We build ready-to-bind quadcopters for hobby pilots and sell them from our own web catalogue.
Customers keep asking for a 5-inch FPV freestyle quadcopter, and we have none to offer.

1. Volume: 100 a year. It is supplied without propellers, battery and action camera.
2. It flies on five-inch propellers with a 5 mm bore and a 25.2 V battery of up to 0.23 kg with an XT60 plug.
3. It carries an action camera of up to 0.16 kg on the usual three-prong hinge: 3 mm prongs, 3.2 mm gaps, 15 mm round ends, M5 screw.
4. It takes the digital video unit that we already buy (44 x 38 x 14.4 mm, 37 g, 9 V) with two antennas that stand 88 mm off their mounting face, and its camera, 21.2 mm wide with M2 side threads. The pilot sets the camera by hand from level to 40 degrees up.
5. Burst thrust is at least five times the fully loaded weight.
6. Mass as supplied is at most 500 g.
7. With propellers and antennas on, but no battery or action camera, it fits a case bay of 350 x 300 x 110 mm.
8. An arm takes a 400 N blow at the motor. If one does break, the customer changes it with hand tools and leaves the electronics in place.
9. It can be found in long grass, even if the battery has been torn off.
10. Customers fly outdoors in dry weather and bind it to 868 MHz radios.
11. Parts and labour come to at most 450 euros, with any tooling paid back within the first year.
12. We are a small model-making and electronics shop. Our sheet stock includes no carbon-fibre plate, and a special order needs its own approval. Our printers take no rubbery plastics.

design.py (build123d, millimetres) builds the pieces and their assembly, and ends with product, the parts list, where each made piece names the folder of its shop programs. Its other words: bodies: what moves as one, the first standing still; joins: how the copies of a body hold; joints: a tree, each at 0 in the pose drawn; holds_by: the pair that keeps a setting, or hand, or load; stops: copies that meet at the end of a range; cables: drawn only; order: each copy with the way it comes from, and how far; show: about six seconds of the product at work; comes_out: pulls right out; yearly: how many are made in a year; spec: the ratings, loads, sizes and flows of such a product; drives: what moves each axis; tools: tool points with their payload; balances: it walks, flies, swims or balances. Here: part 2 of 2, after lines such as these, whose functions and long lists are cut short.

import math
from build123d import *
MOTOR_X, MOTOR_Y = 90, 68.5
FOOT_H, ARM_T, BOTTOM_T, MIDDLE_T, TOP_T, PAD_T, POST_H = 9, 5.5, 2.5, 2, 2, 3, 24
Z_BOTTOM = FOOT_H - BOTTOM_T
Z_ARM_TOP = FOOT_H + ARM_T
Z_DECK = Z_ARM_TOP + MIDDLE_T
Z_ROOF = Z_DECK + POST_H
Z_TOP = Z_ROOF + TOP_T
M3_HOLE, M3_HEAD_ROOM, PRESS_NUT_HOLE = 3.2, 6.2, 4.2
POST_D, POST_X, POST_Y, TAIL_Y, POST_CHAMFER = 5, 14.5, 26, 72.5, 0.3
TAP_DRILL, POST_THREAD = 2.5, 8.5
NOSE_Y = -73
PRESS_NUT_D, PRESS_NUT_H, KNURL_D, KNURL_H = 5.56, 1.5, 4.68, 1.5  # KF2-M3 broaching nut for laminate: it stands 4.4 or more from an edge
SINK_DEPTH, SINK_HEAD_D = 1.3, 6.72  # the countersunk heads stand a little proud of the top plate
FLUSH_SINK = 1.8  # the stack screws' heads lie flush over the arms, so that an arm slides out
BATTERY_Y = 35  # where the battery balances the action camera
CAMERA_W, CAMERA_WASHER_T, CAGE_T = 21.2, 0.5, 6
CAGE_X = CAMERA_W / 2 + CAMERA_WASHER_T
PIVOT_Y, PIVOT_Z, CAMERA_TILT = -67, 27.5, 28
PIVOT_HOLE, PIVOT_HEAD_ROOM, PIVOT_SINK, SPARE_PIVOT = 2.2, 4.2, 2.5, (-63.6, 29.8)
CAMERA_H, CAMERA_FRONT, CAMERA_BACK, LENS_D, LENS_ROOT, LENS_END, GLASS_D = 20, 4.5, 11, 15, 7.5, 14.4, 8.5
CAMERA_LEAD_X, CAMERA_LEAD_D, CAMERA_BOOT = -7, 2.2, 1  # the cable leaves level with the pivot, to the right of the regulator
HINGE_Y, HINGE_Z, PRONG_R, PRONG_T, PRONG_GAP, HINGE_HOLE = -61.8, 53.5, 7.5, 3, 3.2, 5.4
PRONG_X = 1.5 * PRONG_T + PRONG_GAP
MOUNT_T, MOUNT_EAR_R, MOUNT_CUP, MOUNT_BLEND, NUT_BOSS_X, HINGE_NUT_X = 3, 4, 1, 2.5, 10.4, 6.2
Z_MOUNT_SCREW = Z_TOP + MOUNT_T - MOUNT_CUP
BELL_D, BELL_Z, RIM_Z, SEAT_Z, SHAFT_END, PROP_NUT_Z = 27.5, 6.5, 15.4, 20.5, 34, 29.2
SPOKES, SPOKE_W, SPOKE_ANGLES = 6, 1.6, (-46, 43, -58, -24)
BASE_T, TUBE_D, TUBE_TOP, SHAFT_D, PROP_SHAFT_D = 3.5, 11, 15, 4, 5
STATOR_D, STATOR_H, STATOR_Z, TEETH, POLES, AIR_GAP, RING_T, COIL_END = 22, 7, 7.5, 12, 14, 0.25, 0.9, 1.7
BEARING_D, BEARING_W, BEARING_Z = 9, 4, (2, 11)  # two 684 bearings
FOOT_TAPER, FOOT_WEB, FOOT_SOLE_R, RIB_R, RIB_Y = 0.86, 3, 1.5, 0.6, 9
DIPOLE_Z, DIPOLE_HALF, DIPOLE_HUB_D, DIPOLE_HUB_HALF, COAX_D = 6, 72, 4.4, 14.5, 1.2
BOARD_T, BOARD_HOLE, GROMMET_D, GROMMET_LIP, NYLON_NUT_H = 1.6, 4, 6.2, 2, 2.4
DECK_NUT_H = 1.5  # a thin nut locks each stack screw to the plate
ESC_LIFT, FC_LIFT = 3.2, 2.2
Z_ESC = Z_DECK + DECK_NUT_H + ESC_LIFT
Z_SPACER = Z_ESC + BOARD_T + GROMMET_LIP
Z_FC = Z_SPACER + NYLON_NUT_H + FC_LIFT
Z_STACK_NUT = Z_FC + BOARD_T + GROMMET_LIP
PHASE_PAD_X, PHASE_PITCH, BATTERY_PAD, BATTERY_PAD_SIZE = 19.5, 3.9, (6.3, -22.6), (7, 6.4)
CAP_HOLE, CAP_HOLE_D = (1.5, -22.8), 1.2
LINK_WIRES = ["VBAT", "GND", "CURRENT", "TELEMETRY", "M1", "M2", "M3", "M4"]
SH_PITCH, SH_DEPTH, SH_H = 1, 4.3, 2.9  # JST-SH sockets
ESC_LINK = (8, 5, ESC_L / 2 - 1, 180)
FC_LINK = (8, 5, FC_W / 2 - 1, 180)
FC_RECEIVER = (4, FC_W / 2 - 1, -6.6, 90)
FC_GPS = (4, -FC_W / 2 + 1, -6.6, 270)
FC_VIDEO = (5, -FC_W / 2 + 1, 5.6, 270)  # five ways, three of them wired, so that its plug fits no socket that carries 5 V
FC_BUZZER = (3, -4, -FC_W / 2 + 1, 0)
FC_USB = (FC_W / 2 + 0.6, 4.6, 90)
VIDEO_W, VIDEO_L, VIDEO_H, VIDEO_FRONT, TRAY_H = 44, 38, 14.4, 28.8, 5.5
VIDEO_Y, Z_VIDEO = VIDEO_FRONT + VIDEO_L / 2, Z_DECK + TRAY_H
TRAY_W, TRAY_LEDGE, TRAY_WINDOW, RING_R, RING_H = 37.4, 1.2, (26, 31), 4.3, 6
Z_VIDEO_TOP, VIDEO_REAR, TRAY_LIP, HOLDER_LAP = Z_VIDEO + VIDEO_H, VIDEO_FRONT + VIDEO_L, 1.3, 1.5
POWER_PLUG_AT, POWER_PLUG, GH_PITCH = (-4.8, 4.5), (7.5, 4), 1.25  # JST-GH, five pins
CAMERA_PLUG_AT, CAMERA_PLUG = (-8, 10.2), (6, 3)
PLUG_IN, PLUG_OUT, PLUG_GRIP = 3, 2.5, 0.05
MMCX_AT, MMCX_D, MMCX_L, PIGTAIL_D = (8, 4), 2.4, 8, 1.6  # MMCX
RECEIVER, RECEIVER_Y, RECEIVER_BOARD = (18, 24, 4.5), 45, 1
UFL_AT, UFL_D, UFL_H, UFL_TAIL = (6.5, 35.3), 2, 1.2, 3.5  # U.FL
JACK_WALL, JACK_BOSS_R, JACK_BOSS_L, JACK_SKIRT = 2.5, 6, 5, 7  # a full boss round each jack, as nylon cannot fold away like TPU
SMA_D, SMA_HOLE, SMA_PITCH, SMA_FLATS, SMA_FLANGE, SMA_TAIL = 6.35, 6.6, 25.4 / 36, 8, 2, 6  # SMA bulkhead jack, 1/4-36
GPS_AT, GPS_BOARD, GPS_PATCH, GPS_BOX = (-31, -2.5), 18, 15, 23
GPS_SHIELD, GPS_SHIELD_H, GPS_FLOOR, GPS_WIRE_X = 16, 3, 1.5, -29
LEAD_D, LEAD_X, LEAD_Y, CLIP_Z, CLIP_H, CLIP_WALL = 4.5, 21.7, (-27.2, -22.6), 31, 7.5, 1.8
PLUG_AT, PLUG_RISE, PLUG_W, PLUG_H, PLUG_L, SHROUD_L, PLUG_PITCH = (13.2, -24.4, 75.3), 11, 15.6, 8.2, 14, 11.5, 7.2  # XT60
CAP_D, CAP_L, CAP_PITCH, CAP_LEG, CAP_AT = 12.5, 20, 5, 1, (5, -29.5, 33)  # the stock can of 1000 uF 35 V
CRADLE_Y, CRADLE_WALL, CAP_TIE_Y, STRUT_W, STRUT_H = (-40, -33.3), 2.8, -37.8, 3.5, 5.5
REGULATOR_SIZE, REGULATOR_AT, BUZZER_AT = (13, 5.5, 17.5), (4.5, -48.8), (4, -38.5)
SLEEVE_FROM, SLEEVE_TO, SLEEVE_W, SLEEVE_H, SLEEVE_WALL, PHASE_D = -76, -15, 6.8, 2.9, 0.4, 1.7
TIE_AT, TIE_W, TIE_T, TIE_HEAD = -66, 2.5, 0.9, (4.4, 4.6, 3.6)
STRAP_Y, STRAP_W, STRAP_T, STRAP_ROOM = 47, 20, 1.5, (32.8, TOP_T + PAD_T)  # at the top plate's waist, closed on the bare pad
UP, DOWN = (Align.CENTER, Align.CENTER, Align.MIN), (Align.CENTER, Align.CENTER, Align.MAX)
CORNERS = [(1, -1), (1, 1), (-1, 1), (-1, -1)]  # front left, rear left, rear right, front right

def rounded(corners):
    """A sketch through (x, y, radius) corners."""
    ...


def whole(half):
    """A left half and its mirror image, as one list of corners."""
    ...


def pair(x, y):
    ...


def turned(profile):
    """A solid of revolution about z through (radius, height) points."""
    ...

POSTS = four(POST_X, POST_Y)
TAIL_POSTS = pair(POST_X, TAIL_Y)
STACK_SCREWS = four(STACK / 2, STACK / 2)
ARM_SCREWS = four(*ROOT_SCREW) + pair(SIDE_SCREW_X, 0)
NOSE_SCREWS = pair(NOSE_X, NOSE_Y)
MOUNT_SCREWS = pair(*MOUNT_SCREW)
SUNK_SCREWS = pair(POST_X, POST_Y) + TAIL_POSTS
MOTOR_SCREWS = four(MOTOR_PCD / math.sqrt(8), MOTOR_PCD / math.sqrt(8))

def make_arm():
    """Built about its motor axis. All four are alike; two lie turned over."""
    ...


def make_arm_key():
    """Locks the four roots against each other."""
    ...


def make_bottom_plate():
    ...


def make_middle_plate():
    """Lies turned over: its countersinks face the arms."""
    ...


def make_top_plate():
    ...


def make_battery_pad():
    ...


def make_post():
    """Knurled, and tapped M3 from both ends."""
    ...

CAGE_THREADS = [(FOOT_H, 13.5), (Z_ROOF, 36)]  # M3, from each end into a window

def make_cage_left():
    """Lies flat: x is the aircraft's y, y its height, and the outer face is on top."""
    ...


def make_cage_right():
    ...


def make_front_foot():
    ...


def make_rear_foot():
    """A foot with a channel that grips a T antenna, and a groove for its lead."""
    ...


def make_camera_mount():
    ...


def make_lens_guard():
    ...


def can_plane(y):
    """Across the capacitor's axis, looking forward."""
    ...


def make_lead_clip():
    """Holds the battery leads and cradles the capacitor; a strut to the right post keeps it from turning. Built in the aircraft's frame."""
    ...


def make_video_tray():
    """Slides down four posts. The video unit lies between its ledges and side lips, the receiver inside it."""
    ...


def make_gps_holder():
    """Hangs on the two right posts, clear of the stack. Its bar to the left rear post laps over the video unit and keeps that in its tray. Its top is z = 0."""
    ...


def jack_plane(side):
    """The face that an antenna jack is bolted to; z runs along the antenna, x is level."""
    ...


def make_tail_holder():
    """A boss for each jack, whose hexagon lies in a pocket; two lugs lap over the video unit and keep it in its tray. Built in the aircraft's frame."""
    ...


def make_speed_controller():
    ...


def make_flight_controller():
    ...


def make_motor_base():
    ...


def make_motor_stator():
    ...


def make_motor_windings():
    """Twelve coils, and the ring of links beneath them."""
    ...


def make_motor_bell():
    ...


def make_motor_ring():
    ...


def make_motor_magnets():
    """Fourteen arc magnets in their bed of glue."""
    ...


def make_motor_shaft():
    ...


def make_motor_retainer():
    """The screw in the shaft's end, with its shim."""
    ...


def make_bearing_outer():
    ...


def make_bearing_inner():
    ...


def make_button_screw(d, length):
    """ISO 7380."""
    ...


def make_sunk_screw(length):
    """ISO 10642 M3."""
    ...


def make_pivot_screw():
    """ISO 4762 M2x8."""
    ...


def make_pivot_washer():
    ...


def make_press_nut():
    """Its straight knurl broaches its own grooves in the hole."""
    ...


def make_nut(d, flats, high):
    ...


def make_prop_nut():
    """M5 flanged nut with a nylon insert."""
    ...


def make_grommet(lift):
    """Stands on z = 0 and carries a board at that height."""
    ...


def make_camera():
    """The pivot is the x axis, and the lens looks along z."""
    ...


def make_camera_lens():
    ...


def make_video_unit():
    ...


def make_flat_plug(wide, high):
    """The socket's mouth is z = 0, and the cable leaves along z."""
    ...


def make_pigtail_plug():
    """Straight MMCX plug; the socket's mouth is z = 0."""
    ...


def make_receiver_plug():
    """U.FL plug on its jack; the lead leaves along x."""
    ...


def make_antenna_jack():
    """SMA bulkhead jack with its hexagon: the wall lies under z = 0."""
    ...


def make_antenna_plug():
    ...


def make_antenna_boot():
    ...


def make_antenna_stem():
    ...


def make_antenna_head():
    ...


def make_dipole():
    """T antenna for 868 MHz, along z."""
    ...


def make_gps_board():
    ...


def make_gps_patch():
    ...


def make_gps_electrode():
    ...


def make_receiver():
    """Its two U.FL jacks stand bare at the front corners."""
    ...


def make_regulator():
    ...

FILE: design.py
def make_regulator_capacitor():
    with BuildPart() as capacitor:
        with Locations((REGULATOR_SIZE[0] / 2, 0, 8.3)):
            Box(1.4, 5.2, 3.2, align=(Align.MIN, Align.CENTER, Align.CENTER))
        chamfer(capacitor.faces().sort_by(Axis.X)[-1].edges(), 0.4)
    return capacitor.part


def make_buzzer_board():
    with BuildPart() as unit:
        Box(9, 11, 5.5, align=UP)  # its own cell
        with Locations((0, 0, 5.5)):
            Box(16, 13, 1, align=UP)
        with Locations((-4, -2, 6.5), (4.5, -4, 6.5), (1, -4.5, 6.5)):
            Box(2.6, 2, 1, align=UP)
    return unit.part


def make_buzzer_can():
    with BuildPart() as can:
        with Locations((4.5, 3, 6.5)):
            Cylinder(3.15, 5.4, align=UP)
        fillet(can.edges().group_by(Axis.Z)[-1], 0.5)
    return can.part


def make_capacitor():
    """Along z; its legs are cut short, soldered to two silicone wires and sleeved."""
    with BuildPart() as capacitor:
        Cylinder(CAP_D / 2, CAP_L, align=UP)
        fillet(capacitor.edges().filter_by(GeomType.CIRCLE), 0.8)
        with Locations(*pair(CAP_PITCH / 2, 0)):
            Cylinder(PHASE_D / 2 + 0.3, CAP_LEG, align=DOWN)
    return capacitor.part


def make_capacitor_tie():
    """Closed over the can and under its cradle; z is the can's axis."""
    can, cradle = CAP_D / 2, CAP_D / 2 + CRADLE_WALL
    rise = math.acos(can / cradle)
    with BuildSketch() as bundle:
        Circle(cradle)
        split(bisect_by=Plane.XZ)
        Circle(can)
        add(rounded(whole([(cradle, 0, 0), (can * math.cos(rise), can * math.sin(rise), 0)])))
    with BuildPart() as tie:
        with BuildSketch():
            add(bundle.sketch)
            offset(amount=TIE_T)
            add(bundle.sketch, mode=Mode.SUBTRACT)
        extrude(amount=TIE_W / 2, both=True)
        with PolarLocations(cradle + 0.1, 1, 235):
            Box(*TIE_HEAD[::-1], align=(Align.MIN, Align.CENTER, Align.CENTER))
    return tie.part


def plug_section(grow=0.0):
    w, h = PLUG_W / 2 + grow, PLUG_H / 2 + grow
    return rounded([(-w, -h, 0.4), (w - 2.6, -h, 0.4), (w, 2.6 - h, 0.4), (w, h - 2.6, 0.4), (w - 2.6, h, 0.4), (-w, h, 0.4)])


def make_plug():
    """XT60, keyed by its two bevels; the leads enter at z = 0."""
    with BuildPart() as plug:
        extrude(Plane.XY.offset(SHROUD_L) * plug_section(), amount=PLUG_L)
        extrude(Plane.XY.offset(SHROUD_L + PLUG_L) * plug_section(-0.8), amount=-8, mode=Mode.SUBTRACT)
        with BuildSketch(Plane.XY.offset(SHROUD_L + 0.8)):
            add(plug_section(1))
            add(plug_section(-0.6), mode=Mode.SUBTRACT)
        extrude(amount=1.4, mode=Mode.SUBTRACT)  # the neck
        with Locations(*[(-1, side * PLUG_H / 2, SHROUD_L + 4.2) for side in (1, -1)]):
            Box(9, 0.5, 2, mode=Mode.SUBTRACT)  # finger hollows
        with Locations(*[(x, 0, SHROUD_L + PLUG_L) for x, _ in pair(PLUG_PITCH / 2, 0)]):
            Hole(3.5 / 2, PLUG_L)
    return plug.part


def make_plug_pin():
    return turned([(0, 5), (2.2, 5), (2.2, SHROUD_L), (1.75, SHROUD_L), (1.75, SHROUD_L + PLUG_L - 1.5), (1.2, SHROUD_L + PLUG_L - 0.8), (0, SHROUD_L + PLUG_L - 0.8)])


def make_plug_shroud():
    with BuildPart() as shroud:
        for z, wide, high in ((0, PLUG_W - 1.6, PLUG_H - 1.2), (SHROUD_L, PLUG_W + 0.2, PLUG_H + 0.2)):
            with BuildSketch(Plane.XY.offset(z)):
                RectangleRounded(wide, high, 2.2)
        loft()
        for z in (3.5, 6, 8.5):
            with Locations(*[(0, side * (PLUG_H / 2 - 0.6 + 0.7 * z / SHROUD_L), z) for side in (1, -1)]):
                Box(7, 0.8, 1.2, mode=Mode.SUBTRACT)  # finger grooves
        with Locations(*pair(PLUG_PITCH / 2, 0)):
            Hole((LEAD_D + 0.3) / 2)
    return shroud.part


def make_socket(pins):
    """JST-SH socket with its keyed plug in it; the mouth is at y = 0 and faces -y."""
    wide = (pins + 2) * SH_PITCH
    with BuildPart() as socket:
        Box(wide, SH_DEPTH, SH_H, align=(Align.CENTER, Align.MIN, Align.MIN))
        with Locations((0, 0, 0.4)):
            Box(wide - 1, 1.6, SH_H - 0.7, align=(Align.CENTER, Align.MAX, Align.MIN))
        with Locations((0, SH_DEPTH, 1)):
            with GridLocations(SH_PITCH, 1, pins, 1):
                Box(0.4, 0.8, 2.6, mode=Mode.SUBTRACT)
    return socket.part


def make_usb_socket():
    """USB-C receptacle; the mouth is at y = 0 and faces -y."""
    with BuildPart() as socket:
        with BuildSketch(Plane.XZ):
            with Locations((0, 1.6)):
                SlotOverall(8.94, 3.2)
        extrude(amount=-7.3)
        with BuildSketch(Plane.XZ):
            with Locations((0, 1.6)):
                SlotOverall(8.34, 2.56)
                Rectangle(6.7, 0.7, mode=Mode.SUBTRACT)
        extrude(amount=-6.2, mode=Mode.SUBTRACT)
    return socket.part


def make_sleeve():
    """Covers the three leads of a motor; built about the motor axis."""
    with BuildPart() as sleeve:
        with BuildSketch(Plane.YZ.offset(SLEEVE_FROM)):
            with Locations((0, SLEEVE_H / 2)):
                SlotOverall(SLEEVE_W, SLEEVE_H)
                SlotOverall(SLEEVE_W - 2 * SLEEVE_WALL, SLEEVE_H - 2 * SLEEVE_WALL, mode=Mode.SUBTRACT)
        extrude(amount=SLEEVE_TO - SLEEVE_FROM)
    return sleeve.part


def make_battery_strap():
    """Hook-and-loop strap, wound round top plate and pad as supplied, without its spare end; the top plate's underside is z = 0."""
    wide, high = STRAP_ROOM
    loop = [(wide / 2, 0, 0.1), (wide / 2, high, 0.1)]
    with BuildPart() as strap:
        with BuildSketch(Plane.XZ):
            add(rounded(whole(loop)))
            offset(amount=STRAP_T)
            add(rounded(whole(loop)), mode=Mode.SUBTRACT)
        extrude(amount=STRAP_W / 2, both=True)
    return strap.part


def make_cable_tie():
    """Closed round arm and sleeve, with its head beneath; the arm's top is z = 0."""
    half = 7
    loop = [(half, -ARM_T, 0.1), (half, 0.2, 0.3), (SLEEVE_W / 2 - 0.7, SLEEVE_H, 1)]
    with BuildPart() as tie:
        with BuildSketch(Plane.YZ):
            add(rounded(whole(loop)))
            offset(amount=TIE_T)
            add(rounded(whole(loop)), mode=Mode.SUBTRACT)
        extrude(amount=TIE_W / 2, both=True)
        with Locations((0, 0, -ARM_T - 0.1)):
            Box(*TIE_HEAD, align=DOWN)
    return tie.part


# ======== Places

def arm_place(corner, z):
    """At a motor axis, with x along the arm."""
    sx, sy = corner
    return Location((sx * MOTOR_X, sy * MOTOR_Y, z), (0, 0, math.degrees(math.atan2(sy, sx * MOTOR_X / MOTOR_Y))))


def socket_place(socket, z):
    x, y, facing = socket[-3:]
    return Location((x, y, z + BOARD_T), (0, 0, facing))


def spot(place, *point):
    return tuple((place * Location(point)).position)


OVER = Rot(180, 0, 0)
ARMS = [arm_place(c, FOOT_H) if c[0] == c[1] else arm_place(c, Z_ARM_TOP) * OVER for c in CORNERS]
MOTORS = [arm_place(c, Z_ARM_TOP) for c in CORNERS]
ROTORS = [Location(motor.position, (0, 0, angle)) for motor, angle in zip(MOTORS, SPOKE_ANGLES)]
FEET = [arm_place(c, 0) for c in CORNERS]
JACKS = [jack_plane(side).location for side in (1, -1)]
CAMERA = Location((0, PIVOT_Y, PIVOT_Z), (90 - CAMERA_TILT, 0, 0))
PIVOTS = [Plane((0, PIVOT_Y, PIVOT_Z), z_dir=(side, 0, 0)).location for side in (1, -1)]
HINGE = Plane((0, HINGE_Y, HINGE_Z), x_dir=(0, 0, 1), z_dir=(1, 0, 0)).location
PLUG = Plane(PLUG_AT, x_dir=(0, 1, 0), z_dir=(-math.cos(math.radians(PLUG_RISE)), 0, math.sin(math.radians(PLUG_RISE)))).location
GPS = Location((*GPS_AT, Z_ROOF))
POWER_SOCKET, CAMERA_SOCKET = (Plane.XZ.offset(-VIDEO_FRONT).location * Pos(x, Z_VIDEO + z) for x, z in (POWER_PLUG_AT, CAMERA_PLUG_AT))
MMCX_SOCKETS = [Plane((x, VIDEO_REAR, Z_VIDEO + z), z_dir=(0, 1, 0)).location for x, z in pair(*MMCX_AT)]
UFL_JACKS = [Location((x, y, Z_DECK + RECEIVER_BOARD), (0, 0, 180 * (x < 0))) for x, y in pair(*UFL_AT)]
CAPACITOR = can_plane(CAP_AT[1]).location
Z_SUNK = Z_TOP + SINK_HEAD_D / 2 - M3_HOLE / 2 - SINK_DEPTH
Z_FLUSH = Z_ARM_TOP - SINK_HEAD_D / 2 + M3_HOLE / 2 + FLUSH_SINK

if __name__ == "__main__":
    arm, post, front_foot, rear_foot = make_arm(), make_post(), make_front_foot(), make_rear_foot()
    base, stator, windings, bell = make_motor_base(), make_motor_stator(), make_motor_windings(), make_motor_bell()
    ring, magnets, shaft, retainer = make_motor_ring(), make_motor_magnets(), make_motor_shaft(), make_motor_retainer()
    outer, inner, prop_nut, press_nut = make_bearing_outer(), make_bearing_inner(), make_prop_nut(), make_press_nut()
    m3 = {length: make_button_screw(3, length) for length in (6, 8, 12, 16)}
    stack_screw, deck_nut = make_sunk_screw(22), make_nut(3, 5.5, DECK_NUT_H)
    sunk_screw, pivot_screw, pivot_washer, nylon_nut = make_sunk_screw(8), make_pivot_screw(), make_pivot_washer(), make_nut(3, 5.5, NYLON_NUT_H)
    tall_grommet, short_grommet = make_grommet(ESC_LIFT), make_grommet(FC_LIFT)
    socket = {pins: make_socket(pins) for pins in (3, 4, 5, 8)}
    jack, jack_nut, dipole, sleeve, tie, pin = make_antenna_jack(), make_nut(SMA_D, SMA_FLATS, 2), make_dipole(), make_sleeve(), make_cable_tie(), make_plug_pin()
    antenna_plug, boot, stem, head = make_antenna_plug(), make_antenna_boot(), make_antenna_stem(), make_antenna_head()
    pigtail_plug, receiver_plug = make_pigtail_plug(), make_receiver_plug()
    assembly = Compound(children=[
        Pos(0, 0, Z_BOTTOM) * make_bottom_plate(),  # Bottom plate-1
        Pos(0, 0, FOOT_H) * make_arm_key(),  # Arm key-1
        *[place * arm for place in ARMS],  # Arm
        Pos(0, 0, Z_DECK) * Rot(0, 180, 0) * make_middle_plate(),  # Middle plate-1
        *[Pos(x, y, Z_DECK) * post for x, y in POSTS + TAIL_POSTS],  # Post
        Plane.YZ.offset(CAGE_X).location * make_cage_left(),  # Cage left-1
        Plane((-CAGE_X, 0, 0), x_dir=(0, -1, 0), z_dir=(-1, 0, 0)).location * make_cage_right(),  # Cage right-1
        Pos(0, 0, Z_ROOF) * make_top_plate(),  # Top plate-1
        Pos(0, 0, Z_TOP) * make_battery_pad(),  # Battery pad-1
        Pos(0, 0, Z_TOP) * make_camera_mount(),  # Camera mount-1
        Pos(0, 0, 0) * make_lead_clip(),  # Lead clip-1
        Pos(0, 0, Z_DECK) * make_video_tray(),  # Video tray-1
        Pos(0, 0, Z_ROOF) * make_gps_holder(),  # GPS holder-1
        Pos(0, 0, 0) * make_tail_holder(),  # Tail holder-1
        *[FEET[k] * front_foot for k in (0, 3)],  # Front foot
        *[FEET[k] * rear_foot for k in (1, 2)],  # Rear foot
        *[Pos(x, y, Z_DECK) * press_nut for x, y in ARM_SCREWS],  # Press nut
        *[Pos(x, y, Z_ROOF) * OVER * press_nut for x, y in MOUNT_SCREWS],  # Press nut
        *[Pos(x, y, Z_BOTTOM) * OVER * m3[12] for x, y in ARM_SCREWS],  # Arm screw
        *[Pos(x, y, Z_BOTTOM) * OVER * m3[16] for x, y in POSTS],  # Post screw
        *[Pos(x, y, Z_ARM_TOP) * OVER * m3[8] for x, y in TAIL_POSTS],  # Tail screw
        *[Pos(x, y, Z_BOTTOM) * OVER * m3[6] for x, y in NOSE_SCREWS],  # Cage screw
        *[Pos(x, y, Z_FLUSH) * OVER * stack_screw for x, y in STACK_SCREWS],  # Stack screw
        *[Pos(x, y, Z_DECK) * deck_nut for x, y in STACK_SCREWS],  # Deck nut
        *[Pos(x, y, Z_TOP) * m3[8] for x, y in pair(POST_X, -POST_Y)],  # Top screw
        *[Pos(x, y, Z_SUNK) * sunk_screw for x, y in SUNK_SCREWS],  # Sunk screw
        *[Pos(x, y, Z_MOUNT_SCREW) * m3[8] for x, y in NOSE_SCREWS],  # Nose screw
        *[Pos(x, y, Z_MOUNT_SCREW) * m3[6] for x, y in MOUNT_SCREWS],  # Mount screw
        *[foot * Pos(x, y, FOOT_H - FOOT_WEB) * OVER * m3[12] for foot in FEET for x, y in MOTOR_SCREWS],  # Motor screw
        HINGE * Pos(0, 0, HINGE_NUT_X) * make_nut(5, 8, 4.7),  # Hinge nut-1
        HINGE * Pos(0, 0, -PRONG_X) * OVER * make_button_screw(5, 20),  # Hinge screw-1
        *[place * base for place in MOTORS],  # Motor base
        *[place * stator for place in MOTORS],  # Motor stator
        *[place * windings for place in MOTORS],  # Motor windings
        *[place * Pos(0, 0, z) * outer for place in MOTORS for z in BEARING_Z],  # Motor bearing outer ring
        *[place * Pos(0, 0, z) * inner for place in ROTORS for z in BEARING_Z],  # Motor bearing inner ring
        *[place * bell for place in ROTORS],  # Motor bell
        *[place * ring for place in ROTORS],  # Motor flux ring
        *[place * magnets for place in ROTORS],  # Motor magnets
        *[place * shaft for place in ROTORS],  # Motor shaft
        *[place * retainer for place in ROTORS],  # Motor retainer
        *[place * Pos(0, 0, PROP_NUT_Z) * prop_nut for place in ROTORS],  # Propeller nut
        *[place * sleeve for place in MOTORS],  # Lead sleeve
        *[place * Pos(TIE_AT, 0, 0) * tie for place in MOTORS],  # Cable tie
        Pos(0, STRAP_Y, Z_ROOF) * make_battery_strap(),  # Battery strap-1
        Pos(0, 0, Z_ESC) * make_speed_controller(),  # Speed controller-1
        Pos(0, 0, Z_FC) * make_flight_controller(),  # Flight controller-1
        *[Pos(x, y, Z_ESC - ESC_LIFT) * tall_grommet for x, y in STACK_SCREWS],  # Tall grommet
        *[Pos(x, y, Z_FC - FC_LIFT) * short_grommet for x, y in STACK_SCREWS],  # Short grommet
        *[Pos(x, y, z) * nylon_nut for z in (Z_SPACER, Z_STACK_NUT) for x, y in STACK_SCREWS],  # Stack nut
        *[socket_place(s, z) * socket[8] for s, z in ((ESC_LINK, Z_ESC), (FC_LINK, Z_FC))],  # Link socket
        *[socket_place(s, Z_FC) * socket[4] for s in (FC_RECEIVER, FC_GPS)],  # Four-pin socket
        socket_place(FC_VIDEO, Z_FC) * socket[5],  # Five-pin socket-1
        socket_place(FC_BUZZER, Z_FC) * socket[3],  # Three-pin socket-1
        socket_place(FC_USB, Z_FC) * make_usb_socket(),  # USB socket-1
        CAPACITOR * make_capacitor(),  # Capacitor-1
        can_plane(CAP_TIE_Y).location * make_capacitor_tie(),  # Capacitor tie-1
        PLUG * make_plug(),  # Battery plug-1
        PLUG * make_plug_shroud(),  # Battery plug shroud-1
        *[PLUG * Pos(x, y) * pin for x, y in pair(PLUG_PITCH / 2, 0)],  # Battery plug pin
        CAMERA * make_camera(),  # Camera-1
        CAMERA * make_camera_lens(),  # Camera lens-1
        CAMERA * Pos(0, 0, LENS_ROOT) * make_lens_guard(),  # Lens guard-1
        *[place * Pos(0, 0, CAMERA_W / 2) * pivot_washer for place in PIVOTS],  # Pivot washer
        *[place * Pos(0, 0, CAGE_X + CAGE_T - PIVOT_SINK) * pivot_screw for place in PIVOTS],  # Pivot screw
        Pos(0, VIDEO_Y, Z_VIDEO) * make_video_unit(),  # Video unit-1
        POWER_SOCKET * make_flat_plug(*POWER_PLUG),  # Video plug-1
        CAMERA_SOCKET * make_flat_plug(*CAMERA_PLUG),  # Camera plug-1
        *[place * pigtail_plug for place in MMCX_SOCKETS],  # Pigtail plug
        *[place * jack for place in JACKS],  # Antenna jack
        *[place * jack_nut for place in JACKS],  # Jack nut
        *[place * antenna_plug for place in JACKS],  # Antenna plug
        *[place * boot for place in JACKS],  # Antenna boot
        *[place * stem for place in JACKS],  # Antenna stem
        *[place * head for place in JACKS],  # Antenna head
        *[FEET[k] * Location((0, 0, DIPOLE_Z), (90, 0, 0)) * dipole for k in (1, 2)],  # T antenna
        Pos(0, RECEIVER_Y, Z_DECK) * make_receiver(),  # Receiver-1
        *[place * receiver_plug for place in UFL_JACKS],  # Receiver plug
        GPS * make_gps_board(),  # GPS module-1
        GPS * make_gps_patch(),  # GPS patch-1
        GPS * make_gps_electrode(),  # GPS electrode-1
        Pos(*REGULATOR_AT, FOOT_H) * make_regulator(),  # Regulator-1
        Pos(*REGULATOR_AT, FOOT_H) * make_regulator_capacitor(),  # Regulator capacitor-1
        Pos(*BUZZER_AT, FOOT_H) * make_buzzer_board(),  # Buzzer-1
        Pos(*BUZZER_AT, FOOT_H) * make_buzzer_can(),  # Buzzer can-1
    ])


# ======== Wiring

def cable(d, finish, points, start=None, end=None, first="frame"):
    """A cable through points; it leaves and arrives along start and end."""
    points = [Vector(p) for p in points]
    ways = [(b - p).normalized() + (p - a).normalized() for a, p, b in zip(points, points[1:], points[2:])]
    ways = [Vector(start or points[1] - points[0]), *ways, Vector(end or points[-1] - points[-2])]
    return {"d": d, "finish": finish, "through": [["frame" if k else first, list(p), list(w.normalized())] for k, (p, w) in enumerate(zip(points, ways))]}


def pin_at(socket, z, k, out=0.0):
    """Where wire k leaves the plug in a socket."""
    return spot(socket_place(socket, z), (k - (socket[0] - 1) / 2) * SH_PITCH, -1.6 - out, SH_H / 2)


def phase_lead(corner, k):
    """From the speed controller's pad, over the middle plate, through the sleeve, to the windings."""
    sx, sy = corner
    y, v = (k + 0.5) * PHASE_PITCH, (k - 1) * (PHASE_D + 0.1)
    rear_left = arm_place((1, 1), Z_ARM_TOP)
    run = [spot(rear_left, u, v, z) for u, z in ((SLEEVE_FROM - 5.5, 3), (SLEEVE_FROM, SLEEVE_H / 2), (SLEEVE_FROM + 5, SLEEVE_H / 2), (SLEEVE_TO - 5, SLEEVE_H / 2), (SLEEVE_TO, SLEEVE_H / 2), (-8.3, STATOR_Z - COIL_END - 0.5))]
    points = [(PHASE_PAD_X, y, Z_ESC + BOARD_T + PHASE_D / 2), (25.2 - 0.9 * k, 6.2 + 3.6 * k, 21.6), *run]
    return cable(PHASE_D, "black rubber", [(sx * x, sy * y, z) for x, y, z in points], start=(sx, 0.4 * sy, 0.1))


def dipole_lead(side):
    """From the T in the foot, under the arm, and up into the tray."""
    foot = arm_place((1, 1), 0)
    under = FOOT_H - COAX_D / 2 - 0.1
    points = [spot(foot, u, v, z) for u, v, z in ((-DIPOLE_HUB_D / 2, 0, DIPOLE_Z), (-18, 0, 7.4), (-30, 0, under), (-55, 3, under), (-69, 7.5, under))]
    points += [(27.5, 32.5, 12), (24, UFL_AT[1] - 0.2, 16.5), (TRAY_W / 2, UFL_AT[1], Z_DECK + 1.5), spot(UFL_JACKS[0], UFL_TAIL, 0, 2 * UFL_H - COAX_D / 2 - 0.2)]
    return cable(COAX_D, "black rubber", [(side * x, y, z) for x, y, z in points])


def pigtail(side):
    """From the jack, in a slack loop behind the video unit, to its MMCX plug; long enough to lift the tail holder off."""
    way, end = -jack_plane(1).z_dir, spot(MMCX_SOCKETS[0], 0, 0, MMCX_L)
    points = [spot(JACKS[0], 0, 0, -JACK_WALL - SMA_TAIL), (4.3, 74.3, 26), (3.8, 74.5, 20), (4.5, 80.5, 14), (6.3, 86.5, 20), (7.8, 80.5, end[2] - 0.4), end]
    return cable(PIGTAIL_D, "black rubber", [(side * x, y, z) for x, y, z in points], start=(side * way.X, way.Y, way.Z), end=(0, -1, 0))


def video_pin(k):
    """Where wire k enters the video unit's plug: signal ground, the UART's two, ground and 9 V."""
    return spot(POWER_SOCKET, (k - 2) * GH_PITCH, 0, PLUG_OUT)


def video_feed(k):
    """From the regulator, over the stack, and down behind it."""
    x, side = video_pin(3 + k)[0], REGULATOR_AT[0] - REGULATOR_SIZE[0] / 2
    points = [(side, REGULATOR_AT[1], 22 + 2 * k), (k - 6.4, -47.5, 26.5 + k), (1.2 * k - 6.4, -43, 33.5), (1.2 * k - 5.8, -35, Z_LOOM), (x, -20, Z_LOOM), (x, 14.5, Z_LOOM), (x, 21.2, 31.8), video_pin(3 + k)]
    return cable(1, WIRE_COLOURS[k], points, start=(-1, 0, 0), end=(0, 1, 0))


def camera_lead():
    """Hangs in a slack bight beside the regulator, which gives the camera its whole tilt."""
    x, _, z = end = spot(CAMERA_SOCKET, 0, 0, PLUG_OUT)
    points = [spot(CAMERA, CAMERA_LEAD_X, 0, -CAMERA_BACK - CAMERA_BOOT), (-7.6, -46, 17.5), (-10.2, -40, 22.5), (-12.2, -40, 30), (-10.8, -35, 36.6), (x - 0.4, -27, Z_LOOM + 1), (x, -15, Z_LOOM), (x, 10, Z_LOOM), (x, 21, z + 0.8), end]
    return cable(CAMERA_LEAD_D, "black rubber", points, start=-Plane(CAMERA).z_dir, end=(0, 1, 0), first="camera")


Z_PAD = Z_ESC + BOARD_T
Z_LOOM = Z_ROOF - 4  # clear of the gyro beneath, and of a battery strap under the top plate
PLUG_BACK = tuple(-Plane(PLUG).z_dir)
WIRE_COLOURS = BLACK_WIRE, RED_WIRE, WHITE_WIRE, YELLOW_WIRE = "black rubber", "#f0381c rubber", "#ececec rubber", "yellow rubber"

# Rails:  VBAT   25.2 V from the XT60, 12 AWG, to the speed controller: 35 A a motor in bursts, 20 A in all as the mean of a flight
#                bridges of 1.4 milliohm MOSFETs and four 3 W shunts: 4 W at 16 A a motor, 16 W at 35 A; the capacitor hangs on two 20 AWG wires
#         10 V   0.6 A, from the speed controller's converter on VBAT, to its gate drivers
#         9 V    2 A, from the regulator on VBAT, to the video unit and, through it, the camera
#         5 V    1 A, from the flight controller's converter on VBAT or from USB, each through its own diode, to receiver, GPS and buzzer
#         3.3 V  on each board, for its processors and the gyro
# Motors: three 20 AWG leads each, to a six-MOSFET bridge of the speed controller, which also senses the rotor on them; no brakes, no encoders
# Inputs: receiver on UART1, GPS on UART3, video unit on UART4, buzzer on an open drain, speed controller on the eight-wire link; USB through a TVS array
# Stop:   the radio disarms the motors, and so does loss of signal; pulling the XT60 isolates everything. Surges are clamped at 33 V; there is no fuse
CABLES = [
    cable(LEAD_D, RED_WIRE, [spot(PLUG, -PLUG_PITCH / 2, 0, 5), spot(PLUG, -PLUG_PITCH / 2, 0, 0), (20.6, -27.6, 68), (22.6, LEAD_Y[0], 53), (LEAD_X, LEAD_Y[0], CLIP_Z + CLIP_H), (LEAD_X, LEAD_Y[0], CLIP_Z + 1),
                                     (17, -31.6, 25.8), (9, -30.9, 24.7), (1, -29.4, 24.7), (-BATTERY_PAD[0], BATTERY_PAD[1], Z_PAD + LEAD_D / 2)], start=PLUG_BACK, end=(-1, 1.7, 0)),
    cable(LEAD_D, BLACK_WIRE, [spot(PLUG, PLUG_PITCH / 2, 0, 5), spot(PLUG, PLUG_PITCH / 2, 0, 0), (20.6, -21.6, 68), (22.6, -22.2, 53), (LEAD_X, LEAD_Y[1], CLIP_Z + CLIP_H), (LEAD_X, LEAD_Y[1], CLIP_Z + 1),
                                   (15.5, -21, 26), (*BATTERY_PAD, Z_PAD + LEAD_D / 2)], start=PLUG_BACK, end=(-1, 0, 0)),
    *[cable(PHASE_D, colour, [spot(CAPACITOR, side * CAP_PITCH / 2, 0, -CAP_LEG), (side * CAP_HOLE[0], CAP_HOLE[1], Z_PAD)], start=(0, 1, 0), end=(0, 0, -1)) for side, colour in ((-1, RED_WIRE), (1, BLACK_WIRE))],
    *[phase_lead(corner, k) for corner in CORNERS for k in range(3)],
    *[cable(0.8, {"VBAT": RED_WIRE, "GND": BLACK_WIRE}.get(LINK_WIRES[k], WHITE_WIRE), [pin_at(ESC_LINK, Z_ESC, k), (pin_at(ESC_LINK, Z_ESC, k)[0] + 1, 24.6, 28.4), pin_at(FC_LINK, Z_FC, k)], start=(0, 1, 0), end=(0, -1, 0)) for k in range(8)],
    *[cable(0.8, WIRE_COLOURS[k], [pin_at(FC_RECEIVER, Z_FC, k), (21.6, k - 8, 29.8), (18, k - 8, 27.2), (8, k - 7, 27), (0.9 * k - 3.4, 5, 27), (0.9 * k - 3.4, 16.5, 26.8), (0.9 * k - 3.4, 20.3, 23.5), (0.9 * k - 3.4, 20.7, 20.4), (0.9 * k - 3.4, 24, 18), (k - 1.5, RECEIVER_Y - RECEIVER[1] / 2, Z_DECK + 2)], start=(1, 0, 0), end=(0, 1, 0)) for k in range(4)],
    *[cable(0.8, WIRE_COLOURS[k], [pin_at(FC_GPS, Z_FC, k), (-26, -5 - k, 33), (GPS_WIRE_X, -5 - k, Z_ROOF - GPS_SHIELD_H)], start=(-1, 0, 0), end=(0, 0, 1)) for k in range(4)],
    *[cable(0.8, [BLACK_WIRE, WHITE_WIRE, YELLOW_WIRE][k], [pin_at(FC_VIDEO, Z_FC, k), (-22.8 - k, 11.5, 31.5), (-21.3 - k, 18, 28.5 - 0.6 * k), (-16, 21.6 - 0.9 * k, 26.5), (video_pin(k)[0] - 3.5, 22.2 - 0.9 * k, 26.5), video_pin(k)], start=(-1, 0, 0), end=(0, 1, 0)) for k in range(3)],
    *[cable(0.8, WIRE_COLOURS[k], [pin_at(FC_BUZZER, Z_FC, k), (k - 7, -24.5, 30.5), (k - 9.5, -29, 26), (k - 7, -33.5, 20), (k - 2, -37, FOOT_H + 6.5)], start=(0, -1, 0), end=(0, 0, -1)) for k in range(3)],
    cable(1.3, RED_WIRE, [(-BATTERY_PAD[0], BATTERY_PAD[1], Z_ESC - 0.65), (2, -27, 19.5), (9.5, -30.8, 17.5), (14, -34, 15.5), (13.8, -38.5, 17.3), (11.5, -42.5, 19.8), (9, REGULATOR_AT[1] + 2.75, 19)], end=(0, -1, -0.4)),
    cable(1.3, BLACK_WIRE, [(*BATTERY_PAD, Z_ESC - 0.65), (4, -29, 19.8), (3.5, -38, 19), (7, REGULATOR_AT[1] + 2.75, 18)], end=(0, -1, 0)),
    *[video_feed(k) for k in range(2)],
    camera_lead(),
    *[dipole_lead(side) for side in (1, -1)],
    *[pigtail(side) for side in (1, -1)],
]


# ======== Product

def copies(name, *numbers):
    return [f"{name}-{k}" for k in numbers]


def every(name, count):
    return copies(name, *range(1, count + 1))


def made(name, material, finish):
    return {name: {"folder": name.lower().replace(" ", "_"), "material": material, "finish": finish}}


def part_of(unit, material, finish, grams, **more):
    return {"bought": unit, "material": material, "finish": finish, "grams": grams, **more}


def thread(male, d, pitch, start, end):
    return {"male": male, "d": d, "pitch": pitch, "from": list(start), "to": list(end)}


def stator_of(k):
    return [f"Motor {name}-{k}" for name in ("base", "stator", "windings")] + copies("Motor bearing outer ring", 2 * k - 1, 2 * k)


def rotor_of(k):
    return [f"Motor {name}-{k}" for name in ("bell", "flux ring", "magnets", "shaft", "retainer")] + copies("Motor bearing inner ring", 2 * k - 1, 2 * k)


def put(names, way=None, travel=30, **more):
    return {"put": names, **({"from": list(way), "travel": travel} if way else {}), **more}


FRAME_PLATE = "woven carbon-epoxy plate, 55 GPa and 600 MPa"  # the stock to order: the frame is sized for it, and an arm rings at 170 Hz and bears 550 N
CARBON = "phenolic laminate"
ALLOY = "aluminium 7075-T6"
NYLON = "PA12"
MOTOR = "brushless outrunner motor 2207, 1850 KV, 25.2 V 35 A, shaft 5"
CAMERA_UNIT, ANTENNA, GPS_UNIT = "digital FPV camera 21 mm, M2 side threads", "video antenna 5.8 GHz, SMA", "GPS module 18 x 18, 5 V 50 mA"
XT60, REGULATOR, BUZZER = "XT60 battery plug with shroud, 60 A", "step-down regulator module 9 V 2 A", "finder buzzer module 5 V"
BLACK = "blackened steel"
ROTOR_NAMES = ["front left rotor", "rear left rotor", "rear right rotor", "front right rotor"]
ABOVE, BELOW = (0, 0, 1), (0, 0, -1)
SOCKETS = ["Link socket-2", *every("Four-pin socket", 2), "Five-pin socket-1", "Three-pin socket-1", "USB socket-1"]
JACK_WAYS = [jack_plane(side).z_dir for side in (1, -1)]
LENS_WAY = Plane(CAMERA).z_dir

product = {
    "name": "5-inch FPV freestyle quadcopter",
    "yearly": 100,
    "pieces": {
        **made("Arm", CARBON, "#232426 plastic"),
        **made("Arm key", CARBON, "#232426 plastic"),
        **made("Bottom plate", CARBON, "#232426 plastic"),
        **made("Middle plate", CARBON, "#232426 plastic"),
        **made("Top plate", CARBON, "#35363a plastic"),
        "Post": {**made("Post", ALLOY, "black anodised")["Post"], "threads": [thread(False, 3, 0.5, (0, 0, z), (0, 0, abs(z - POST_THREAD))) for z in (0, POST_H)]},
        **{name: {**made(name, ALLOY, "black anodised")[name], "threads": [thread(False, 3, 0.5, (side * NOSE_Y, a, CAGE_T / 2), (side * NOSE_Y, b, CAGE_T / 2)) for a, b in CAGE_THREADS]} for name, side in (("Cage left", 1), ("Cage right", -1))},
        **made("Battery pad", "rubber", "#3c3d42 plastic"),  # self-adhesive foam rubber
        **made("Camera mount", NYLON, "black plastic"),
        **made("Lens guard", NYLON, "black plastic"),
        **made("Lead clip", NYLON, "black plastic"),
        **made("Video tray", NYLON, "black plastic"),
        **made("GPS holder", NYLON, "black plastic"),
        **made("Tail holder", NYLON, "black plastic"),
        **made("Front foot", NYLON, "#3a3634 plastic"),
        **made("Rear foot", NYLON, "black plastic"),
        **made("Speed controller", "FR4", "#17181a plastic"),
        **made("Flight controller", "FR4", "#17181a plastic"),
        "Press nut": part_of("broaching nut KF2-M3 for laminate, knurled shank", "steel", "zinc steel", 0.3, threads=[thread(False, 3, 0.5, (0, 0, PRESS_NUT_H), (0, 0, -KNURL_H))]),
        **{name: {"bought": f"ISO7380 M3x{length}", "finish": BLACK} for name, length in (("Arm screw", 12), ("Post screw", 16), ("Tail screw", 8), ("Cage screw", 6), ("Top screw", 8), ("Nose screw", 8), ("Mount screw", 6), ("Motor screw", 12))},
        "Stack screw": {"bought": "ISO10642 M3x22", "finish": BLACK},
        "Deck nut": {"bought": "ISO4035 M3", "finish": BLACK},
        "Sunk screw": {"bought": "ISO10642 M3x8", "finish": BLACK},
        "Hinge screw": {"bought": "ISO7380 M5x20", "finish": BLACK},
        "Hinge nut": {"bought": "ISO4032 M5", "finish": BLACK},
        "Pivot screw": {"bought": "ISO4762 M2x8", "finish": BLACK},
        "Pivot washer": part_of("nylon washer 2.2 x 5 x 0.5", "PA6", "black plastic", 0.01),
        "Stack nut": part_of("nylon nut M3", "PA6", "black plastic", 0.05, threads=[thread(False, 3, 0.5, (0, 0, 0), (0, 0, NYLON_NUT_H))]),
        "Tall grommet": part_of("silicone stack grommet M3, 6.8 high", "silicone", "#d9532c plastic", 0.15),
        "Short grommet": part_of("silicone stack grommet M3, 5.8 high", "silicone", "#d9532c plastic", 0.1),
        "Motor base": part_of(MOTOR, "aluminium 7075", "black anodised", 2.8, threads=[thread(False, 3, 0.5, (x, y, 0), (x, y, BASE_T)) for x, y in MOTOR_SCREWS]),
        "Motor stator": part_of(MOTOR, "silicon steel", "#2c3430 paint", 7.2),
        "Motor windings": part_of(MOTOR, "copper", "copper", 5.6),
        "Motor bearing outer ring": part_of(MOTOR, "bearing steel", "steel", 0.6),
        "Motor bearing inner ring": part_of(MOTOR, "bearing steel", "steel", 0.3),
        "Motor bell": part_of(MOTOR, "aluminium 7075", "#d8281c paint", 2.2, inside="black anodised"),
        "Motor flux ring": part_of(MOTOR, "steel", "#2a2b2e paint", 5),
        "Motor magnets": part_of(MOTOR, "neodymium", "nickel", 5.2),
        "Motor shaft": part_of(MOTOR, "titanium", "stainless steel", 2, threads=[thread(True, 5, 0.8, (0, 0, SEAT_Z + 6), (0, 0, SHAFT_END))]),
        "Motor retainer": part_of(MOTOR, "steel", "steel", 0.3),
        "Propeller nut": part_of("flanged nylon-insert lock nut M5", "steel", BLACK, 1.6, threads=[thread(False, 5, 0.8, (0, 0, 0), (0, 0, 5.7))]),
        "Lead sleeve": part_of("heat-shrink sleeve 6 x 61", "rubber", "#303034 plastic", 0.5),
        "Cable tie": part_of("cable tie 2.5 x 100, nylon, 80 N", "pa66", "black plastic", 0.2, flexible=True),
        "Battery strap": part_of("battery strap, hook-and-loop tie band 20 x 250", "pa66", "black plastic", 5, flexible=True),
        "Capacitor tie": part_of("cable tie 2.5 x 100, nylon, 80 N", "pa66", "black plastic", 0.2, flexible=True),
        "Link socket": part_of("JST-SH 8-pin socket with plug", "PA6", "#e8e0c4 plastic", 0.3),
        "Four-pin socket": part_of("JST-SH 4-pin socket with plug", "PA6", "white plastic", 0.15),
        "Five-pin socket": part_of("JST-SH 5-pin socket with plug", "PA6", "white plastic", 0.19),
        "Three-pin socket": part_of("JST-SH 3-pin socket with plug", "PA6", "white plastic", 0.12),
        "USB socket": part_of("USB-C socket", "stainless steel", "stainless steel", 0.6),
        "Capacitor": part_of("low-ESR electrolytic capacitor 1000 uF 35 V, 12.5 x 20", "aluminium", "#3c2426 plastic", 4),
        "Battery plug": part_of(XT60, "PA6", "#f8cf2c plastic", 1.5),
        "Battery plug shroud": part_of(XT60, "PA6", "#55575b plastic", 0.8),
        "Battery plug pin": part_of(XT60, "brass", "gold", 1.3),
        "Camera": part_of(CAMERA_UNIT, "PC", "#26272b plastic", 7.7, threads=[thread(False, 2, 0.4, (side * CAMERA_W / 2, 0, 0), (side * (CAMERA_W / 2 - 5), 0, 0)) for side in (1, -1)]),
        "Camera lens": part_of(CAMERA_UNIT, "glass", "#14121c paint", 0.5),
        "Video unit": part_of("digital video transmitter 9 V 9 W, aluminium case", "aluminium", "aluminium", 37),
        "Video plug": part_of("JST-GH 5-pin plug", "PA6", "white plastic", 0.1),
        "Camera plug": part_of("micro-coaxial plug of the camera's cable", "PA6", "black plastic", 0.1),
        "Pigtail plug": part_of("MMCX plug, straight", "brass", "gold", 0.5),
        "Receiver plug": part_of("U.FL plug", "brass", "gold", 0.05),
        "Antenna jack": part_of("SMA bulkhead jack on a pigtail", "brass", "gold", 2.6, threads=[thread(True, SMA_D, SMA_PITCH, (0, 0, -1), (0, 0, 8.5))]),
        "Jack nut": part_of("SMA panel nut 1/4-36", "brass", "gold", 0.4, threads=[thread(False, SMA_D, SMA_PITCH, (0, 0, 0), (0, 0, 2))]),
        "Antenna plug": part_of(ANTENNA, "brass", "gold", 2.6, threads=[thread(False, SMA_D, SMA_PITCH, (0, 0, 4.5), (0, 0, 8.5))]),
        "Antenna boot": part_of(ANTENNA, "rubber", "#2b2c31 plastic", 0.7),
        "Antenna stem": part_of(ANTENNA, "copper", "#3a3935 plastic", 2.7),
        "Antenna head": part_of(ANTENNA, "PC", "#6b6e6b plastic", 1.5),
        "T antenna": part_of("T antenna 868 MHz", "PA6", "black plastic", 3.4),
        "Receiver": part_of("radio receiver module 868 MHz, two antennas, 5 V 0.1 A", "FR4", "black plastic", 2.5),
        "GPS module": part_of(GPS_UNIT, "FR4", "#4c5230 paint", 1.8),
        "GPS patch": part_of(GPS_UNIT, "ceramic", "#b9854a plastic", 3.4),
        "GPS electrode": part_of(GPS_UNIT, "silver", "#ececec paint", 0.1),
        "Regulator": part_of(REGULATOR, "FR4", "#8b7a62 plastic", 3),
        "Regulator capacitor": part_of(REGULATOR, "tantalum", "#d9a016 plastic", 0.2),
        "Buzzer": part_of(BUZZER, "FR4", "#2f3a26 paint", 2.2),
        "Buzzer can": part_of(BUZZER, "aluminium", "aluminium", 0.5),
    },
    "bodies": {
        "frame": ["Bottom plate-1"],
        **{name: rotor_of(k) + [f"Propeller nut-{k}"] for k, name in enumerate(ROTOR_NAMES, 1)},
        "camera": ["Camera-1", "Camera lens-1", "Lens guard-1", *every("Pivot screw", 2)],
        "hinge screw": ["Hinge screw-1"],
    },
    "joins": [
        *[[nut, "Middle plate-1" if k < 6 else "Top plate-1", "press"] for k, nut in enumerate(every("Press nut", 8))],
        ["Battery pad-1", "Top plate-1", "glue"],  # by its own adhesive
        ["Battery strap-1", "Top plate-1", "tie"],
        ["Lens guard-1", "Camera-1", "press"],
        ["Hinge nut-1", "Camera mount-1", "press"],
        *[["Lead clip-1", post, "press"] for post in copies("Post", 1, 4)],
        *[["GPS holder-1", post, "press"] for post in copies("Post", 2, 4)],
        *[["Tail holder-1", post, "press"] for post in copies("Post", 5, 6)],
        *[[f"T antenna-{k}", f"Rear foot-{k}", "press"] for k in (1, 2)],
        ["GPS module-1", "GPS holder-1", "glue"],  # this and the next four are stuck on with double-sided tape
        ["Video unit-1", "Video tray-1", "glue"],
        ["Receiver-1", "Middle plate-1", "glue"],
        ["Regulator-1", "Bottom plate-1", "glue"],
        ["Buzzer-1", "Bottom plate-1", "glue"],
        *[["Capacitor tie-1", name, "tie"] for name in ("Capacitor-1", "Lead clip-1")],
        *[[plug, "Video unit-1", "press"] for plug in ("Video plug-1", "Camera plug-1", *every("Pigtail plug", 2))],
        *[[plug, "Receiver-1", "press"] for plug in every("Receiver plug", 2)],
        ["Link socket-1", "Speed controller-1", "solder"],
        *[[name, "Flight controller-1", "solder"] for name in SOCKETS],
        *[[f"Cable tie-{k}", f"{name}-{k}", "tie"] for k in range(1, 5) for name in ("Arm", "Lead sleeve")],
    ],
    "joints": [
        *[{"name": name, "type": "hinge", "on": "frame", "moves": name, "at": list(place.position), "axis": [0, 0, 1]} for name, place in zip(ROTOR_NAMES, MOTORS)],
        {"name": "camera tilt", "type": "hinge", "on": "frame", "moves": "camera", "at": [0, PIVOT_Y, PIVOT_Z], "axis": [-1, 0, 0], "range": [-CAMERA_TILT - 20, 45 - CAMERA_TILT], "holds_by": ["Pivot washer-1", "Camera-1"]},
        # The action camera tilts about this screw, which clamps its holder between the prongs; with no holder fitted only the screw moves
        {"name": "action camera clamp", "type": "screw", "on": "frame", "moves": "hinge screw", "at": [0, HINGE_Y, HINGE_Z], "axis": [1, 0, 0], "pitch": 0.8, "range": [-2790, 0], "comes_out": True},
    ],
    "stops": [{"joint": "camera tilt", "at": 45 - CAMERA_TILT, "between": ["Lens guard-1", "Top plate-1"]}, {"joint": "camera tilt", "at": -CAMERA_TILT - 20, "between": ["Camera-1", "Top plate-1"]}],
    # 5.1 mN m an ampere: 16 A for good, 35 A at peak; 30,000 rpm and 15 N under a five-inch propeller
    "drives": [{"joint": name, "by": [f"Motor stator-{k}", f"Motor magnets-{k}"], "rated": 0.08, "peak": 0.18, "speed": 180000} for k, name in enumerate(ROTOR_NAMES, 1)],
    "tools": [{"on": "Camera mount-1", "at": [0, HINGE_Y, HINGE_Z], "payload_kg": 0.16}, {"on": "Battery pad-1", "at": [0, BATTERY_Y, Z_TOP + PAD_T], "payload_kg": 0.23}],  # action camera and battery
    "balances": True,
    "cables": CABLES,
    # Screws that go into metal take medium threadlocker, but for the action camera's. The propeller nuts lock by their nylon inserts.
    "order": [
        put(["Middle plate-1"]),
        put(every("Press nut", 6), ABOVE),
        put(every("Stack screw", 4), BELOW),
        put(every("Deck nut", 4), ABOVE),  # drawn tight now, while the screws' heads are open: from here on the screws are studs
        put(["Arm key-1"], BELOW),
        *[put([name], BELOW) for name in every("Arm", 4)],
        put(["Bottom plate-1"], BELOW),
        put(every("Arm screw", 6), BELOW),
        put(every("Post", 6), ABOVE),
        put(every("Post screw", 4) + every("Tail screw", 2), BELOW),
        *[put(stator_of(k) + rotor_of(k), ABOVE) for k in range(1, 5)],
        *[{"group": f"rear foot {k}", "steps": [put([f"Rear foot-{k}"]), put([f"T antenna-{k}"], ABOVE)]} for k in (1, 2)],
        put(every("Front foot", 2), BELOW),
        *[put([f"@rear foot {k}"], BELOW) for k in (1, 2)],
        put(every("Motor screw", 16), BELOW),
        put(every("Lead sleeve", 4), ABOVE),  # slid over the leads and shrunk
        put(every("Cable tie", 4), in_place="tied"),
        put(["Regulator-1", "Regulator capacitor-1"], ABOVE),
        put(["Buzzer-1", "Buzzer can-1"], ABOVE),
        # On the bench, with both faces of the board open to the iron: the battery leads are threaded through the clip and soldered, then the wires of capacitor and regulator
        {"group": "power", "steps": [
            put(["Speed controller-1"]),
            put(["Link socket-1"], ABOVE),
            put(["Lead clip-1"], ABOVE),
            put(["Capacitor-1"], ABOVE),
            put(["Capacitor tie-1"], in_place="tied"),
            put(every("Tall grommet", 4), BELOW)]},
        put(["@power"], ABOVE),
        put(every("Stack nut", 4), ABOVE),
        {"group": "flight controller", "steps": [put(["Flight controller-1"]), put(SOCKETS, ABOVE), put(every("Short grommet", 4), BELOW)]},
        put(["@flight controller"], ABOVE),
        put(copies("Stack nut", 5, 6, 7, 8), ABOVE),
        put(["Battery plug-1", "Battery plug shroud-1", *every("Battery plug pin", 2)], ABOVE),  # soldered to the leads' free ends, once the driver is done with the stack
        put(["Receiver-1"], ABOVE),
        put(every("Receiver plug", 2), ABOVE),
        put(["Video tray-1"], ABOVE),
        {"group": "video", "steps": [put(["Video unit-1"]), put(["Video plug-1", "Camera plug-1"], (0, -1, 0))]},
        put(["@video"], ABOVE),
        put(["GPS holder-1"], ABOVE),
        put(["GPS module-1", "GPS patch-1", "GPS electrode-1"], ABOVE),
        {"group": "tail", "steps": [put(["Tail holder-1"]), *[step for k, way in enumerate(JACK_WAYS, 1) for step in (put([f"Antenna jack-{k}"], -way, 15), put([f"Jack nut-{k}"], way, 12))]]},
        put(["@tail"], ABOVE),
        put(every("Pigtail plug", 2), (0, 1, 0)),
        {"group": "nose", "steps": [
            put(["Camera-1", "Camera lens-1"]),
            put(["Lens guard-1"], LENS_WAY),
            *[put([name], (side, 0, 0)) for k, side, cage in ((1, 1, "Cage left-1"), (2, -1, "Cage right-1")) for name in (f"Pivot washer-{k}", cage, f"Pivot screw-{k}")]]},
        put(["@nose"], (0, -1, 0)),
        put(every("Cage screw", 2), BELOW),
        {"group": "roof", "steps": [
            put(["Top plate-1"]),
            put(copies("Press nut", 7, 8), BELOW),
            put(["Battery pad-1"], ABOVE),
            put(["Camera mount-1"], ABOVE),
            put(every("Mount screw", 2), ABOVE),
            put(["Hinge nut-1"], (1, 0, 0))]},
        {"put": ["@roof"], "path": [[0, 0, 8], [0, 120, 0]]},
        put(every("Top screw", 2) + every("Nose screw", 2) + every("Sunk screw", 4), ABOVE, 12),
        put(["Battery strap-1"], in_place="tied"),  # threaded between video unit and top plate
        put(["Hinge screw-1"], (-1, 0, 0)),
        *[put([f"Antenna {name}-{k}" for name in ("plug", "boot", "stem", "head")], way) for k, way in enumerate(JACK_WAYS, 1)],
        put(every("Propeller nut", 4), ABOVE),
    ],
    "show": [
        {"move": {"camera tilt": -CAMERA_TILT, "action camera clamp": -720}, "seconds": 1},
        {"move": {"camera tilt": 45 - CAMERA_TILT, "action camera clamp": 0}, "seconds": 1},
        {"move": {"camera tilt": 0, **{name: 180 * (-1) ** k for k, name in enumerate(ROTOR_NAMES, 1)}}, "seconds": 1},
        {"move": {name: 2160 * (-1) ** k for k, name in enumerate(ROTOR_NAMES, 1)}, "seconds": 3, "steady": True},
    ],
    "spec": {
        "grams": 480,
        "volts": 25.2,
    },
}
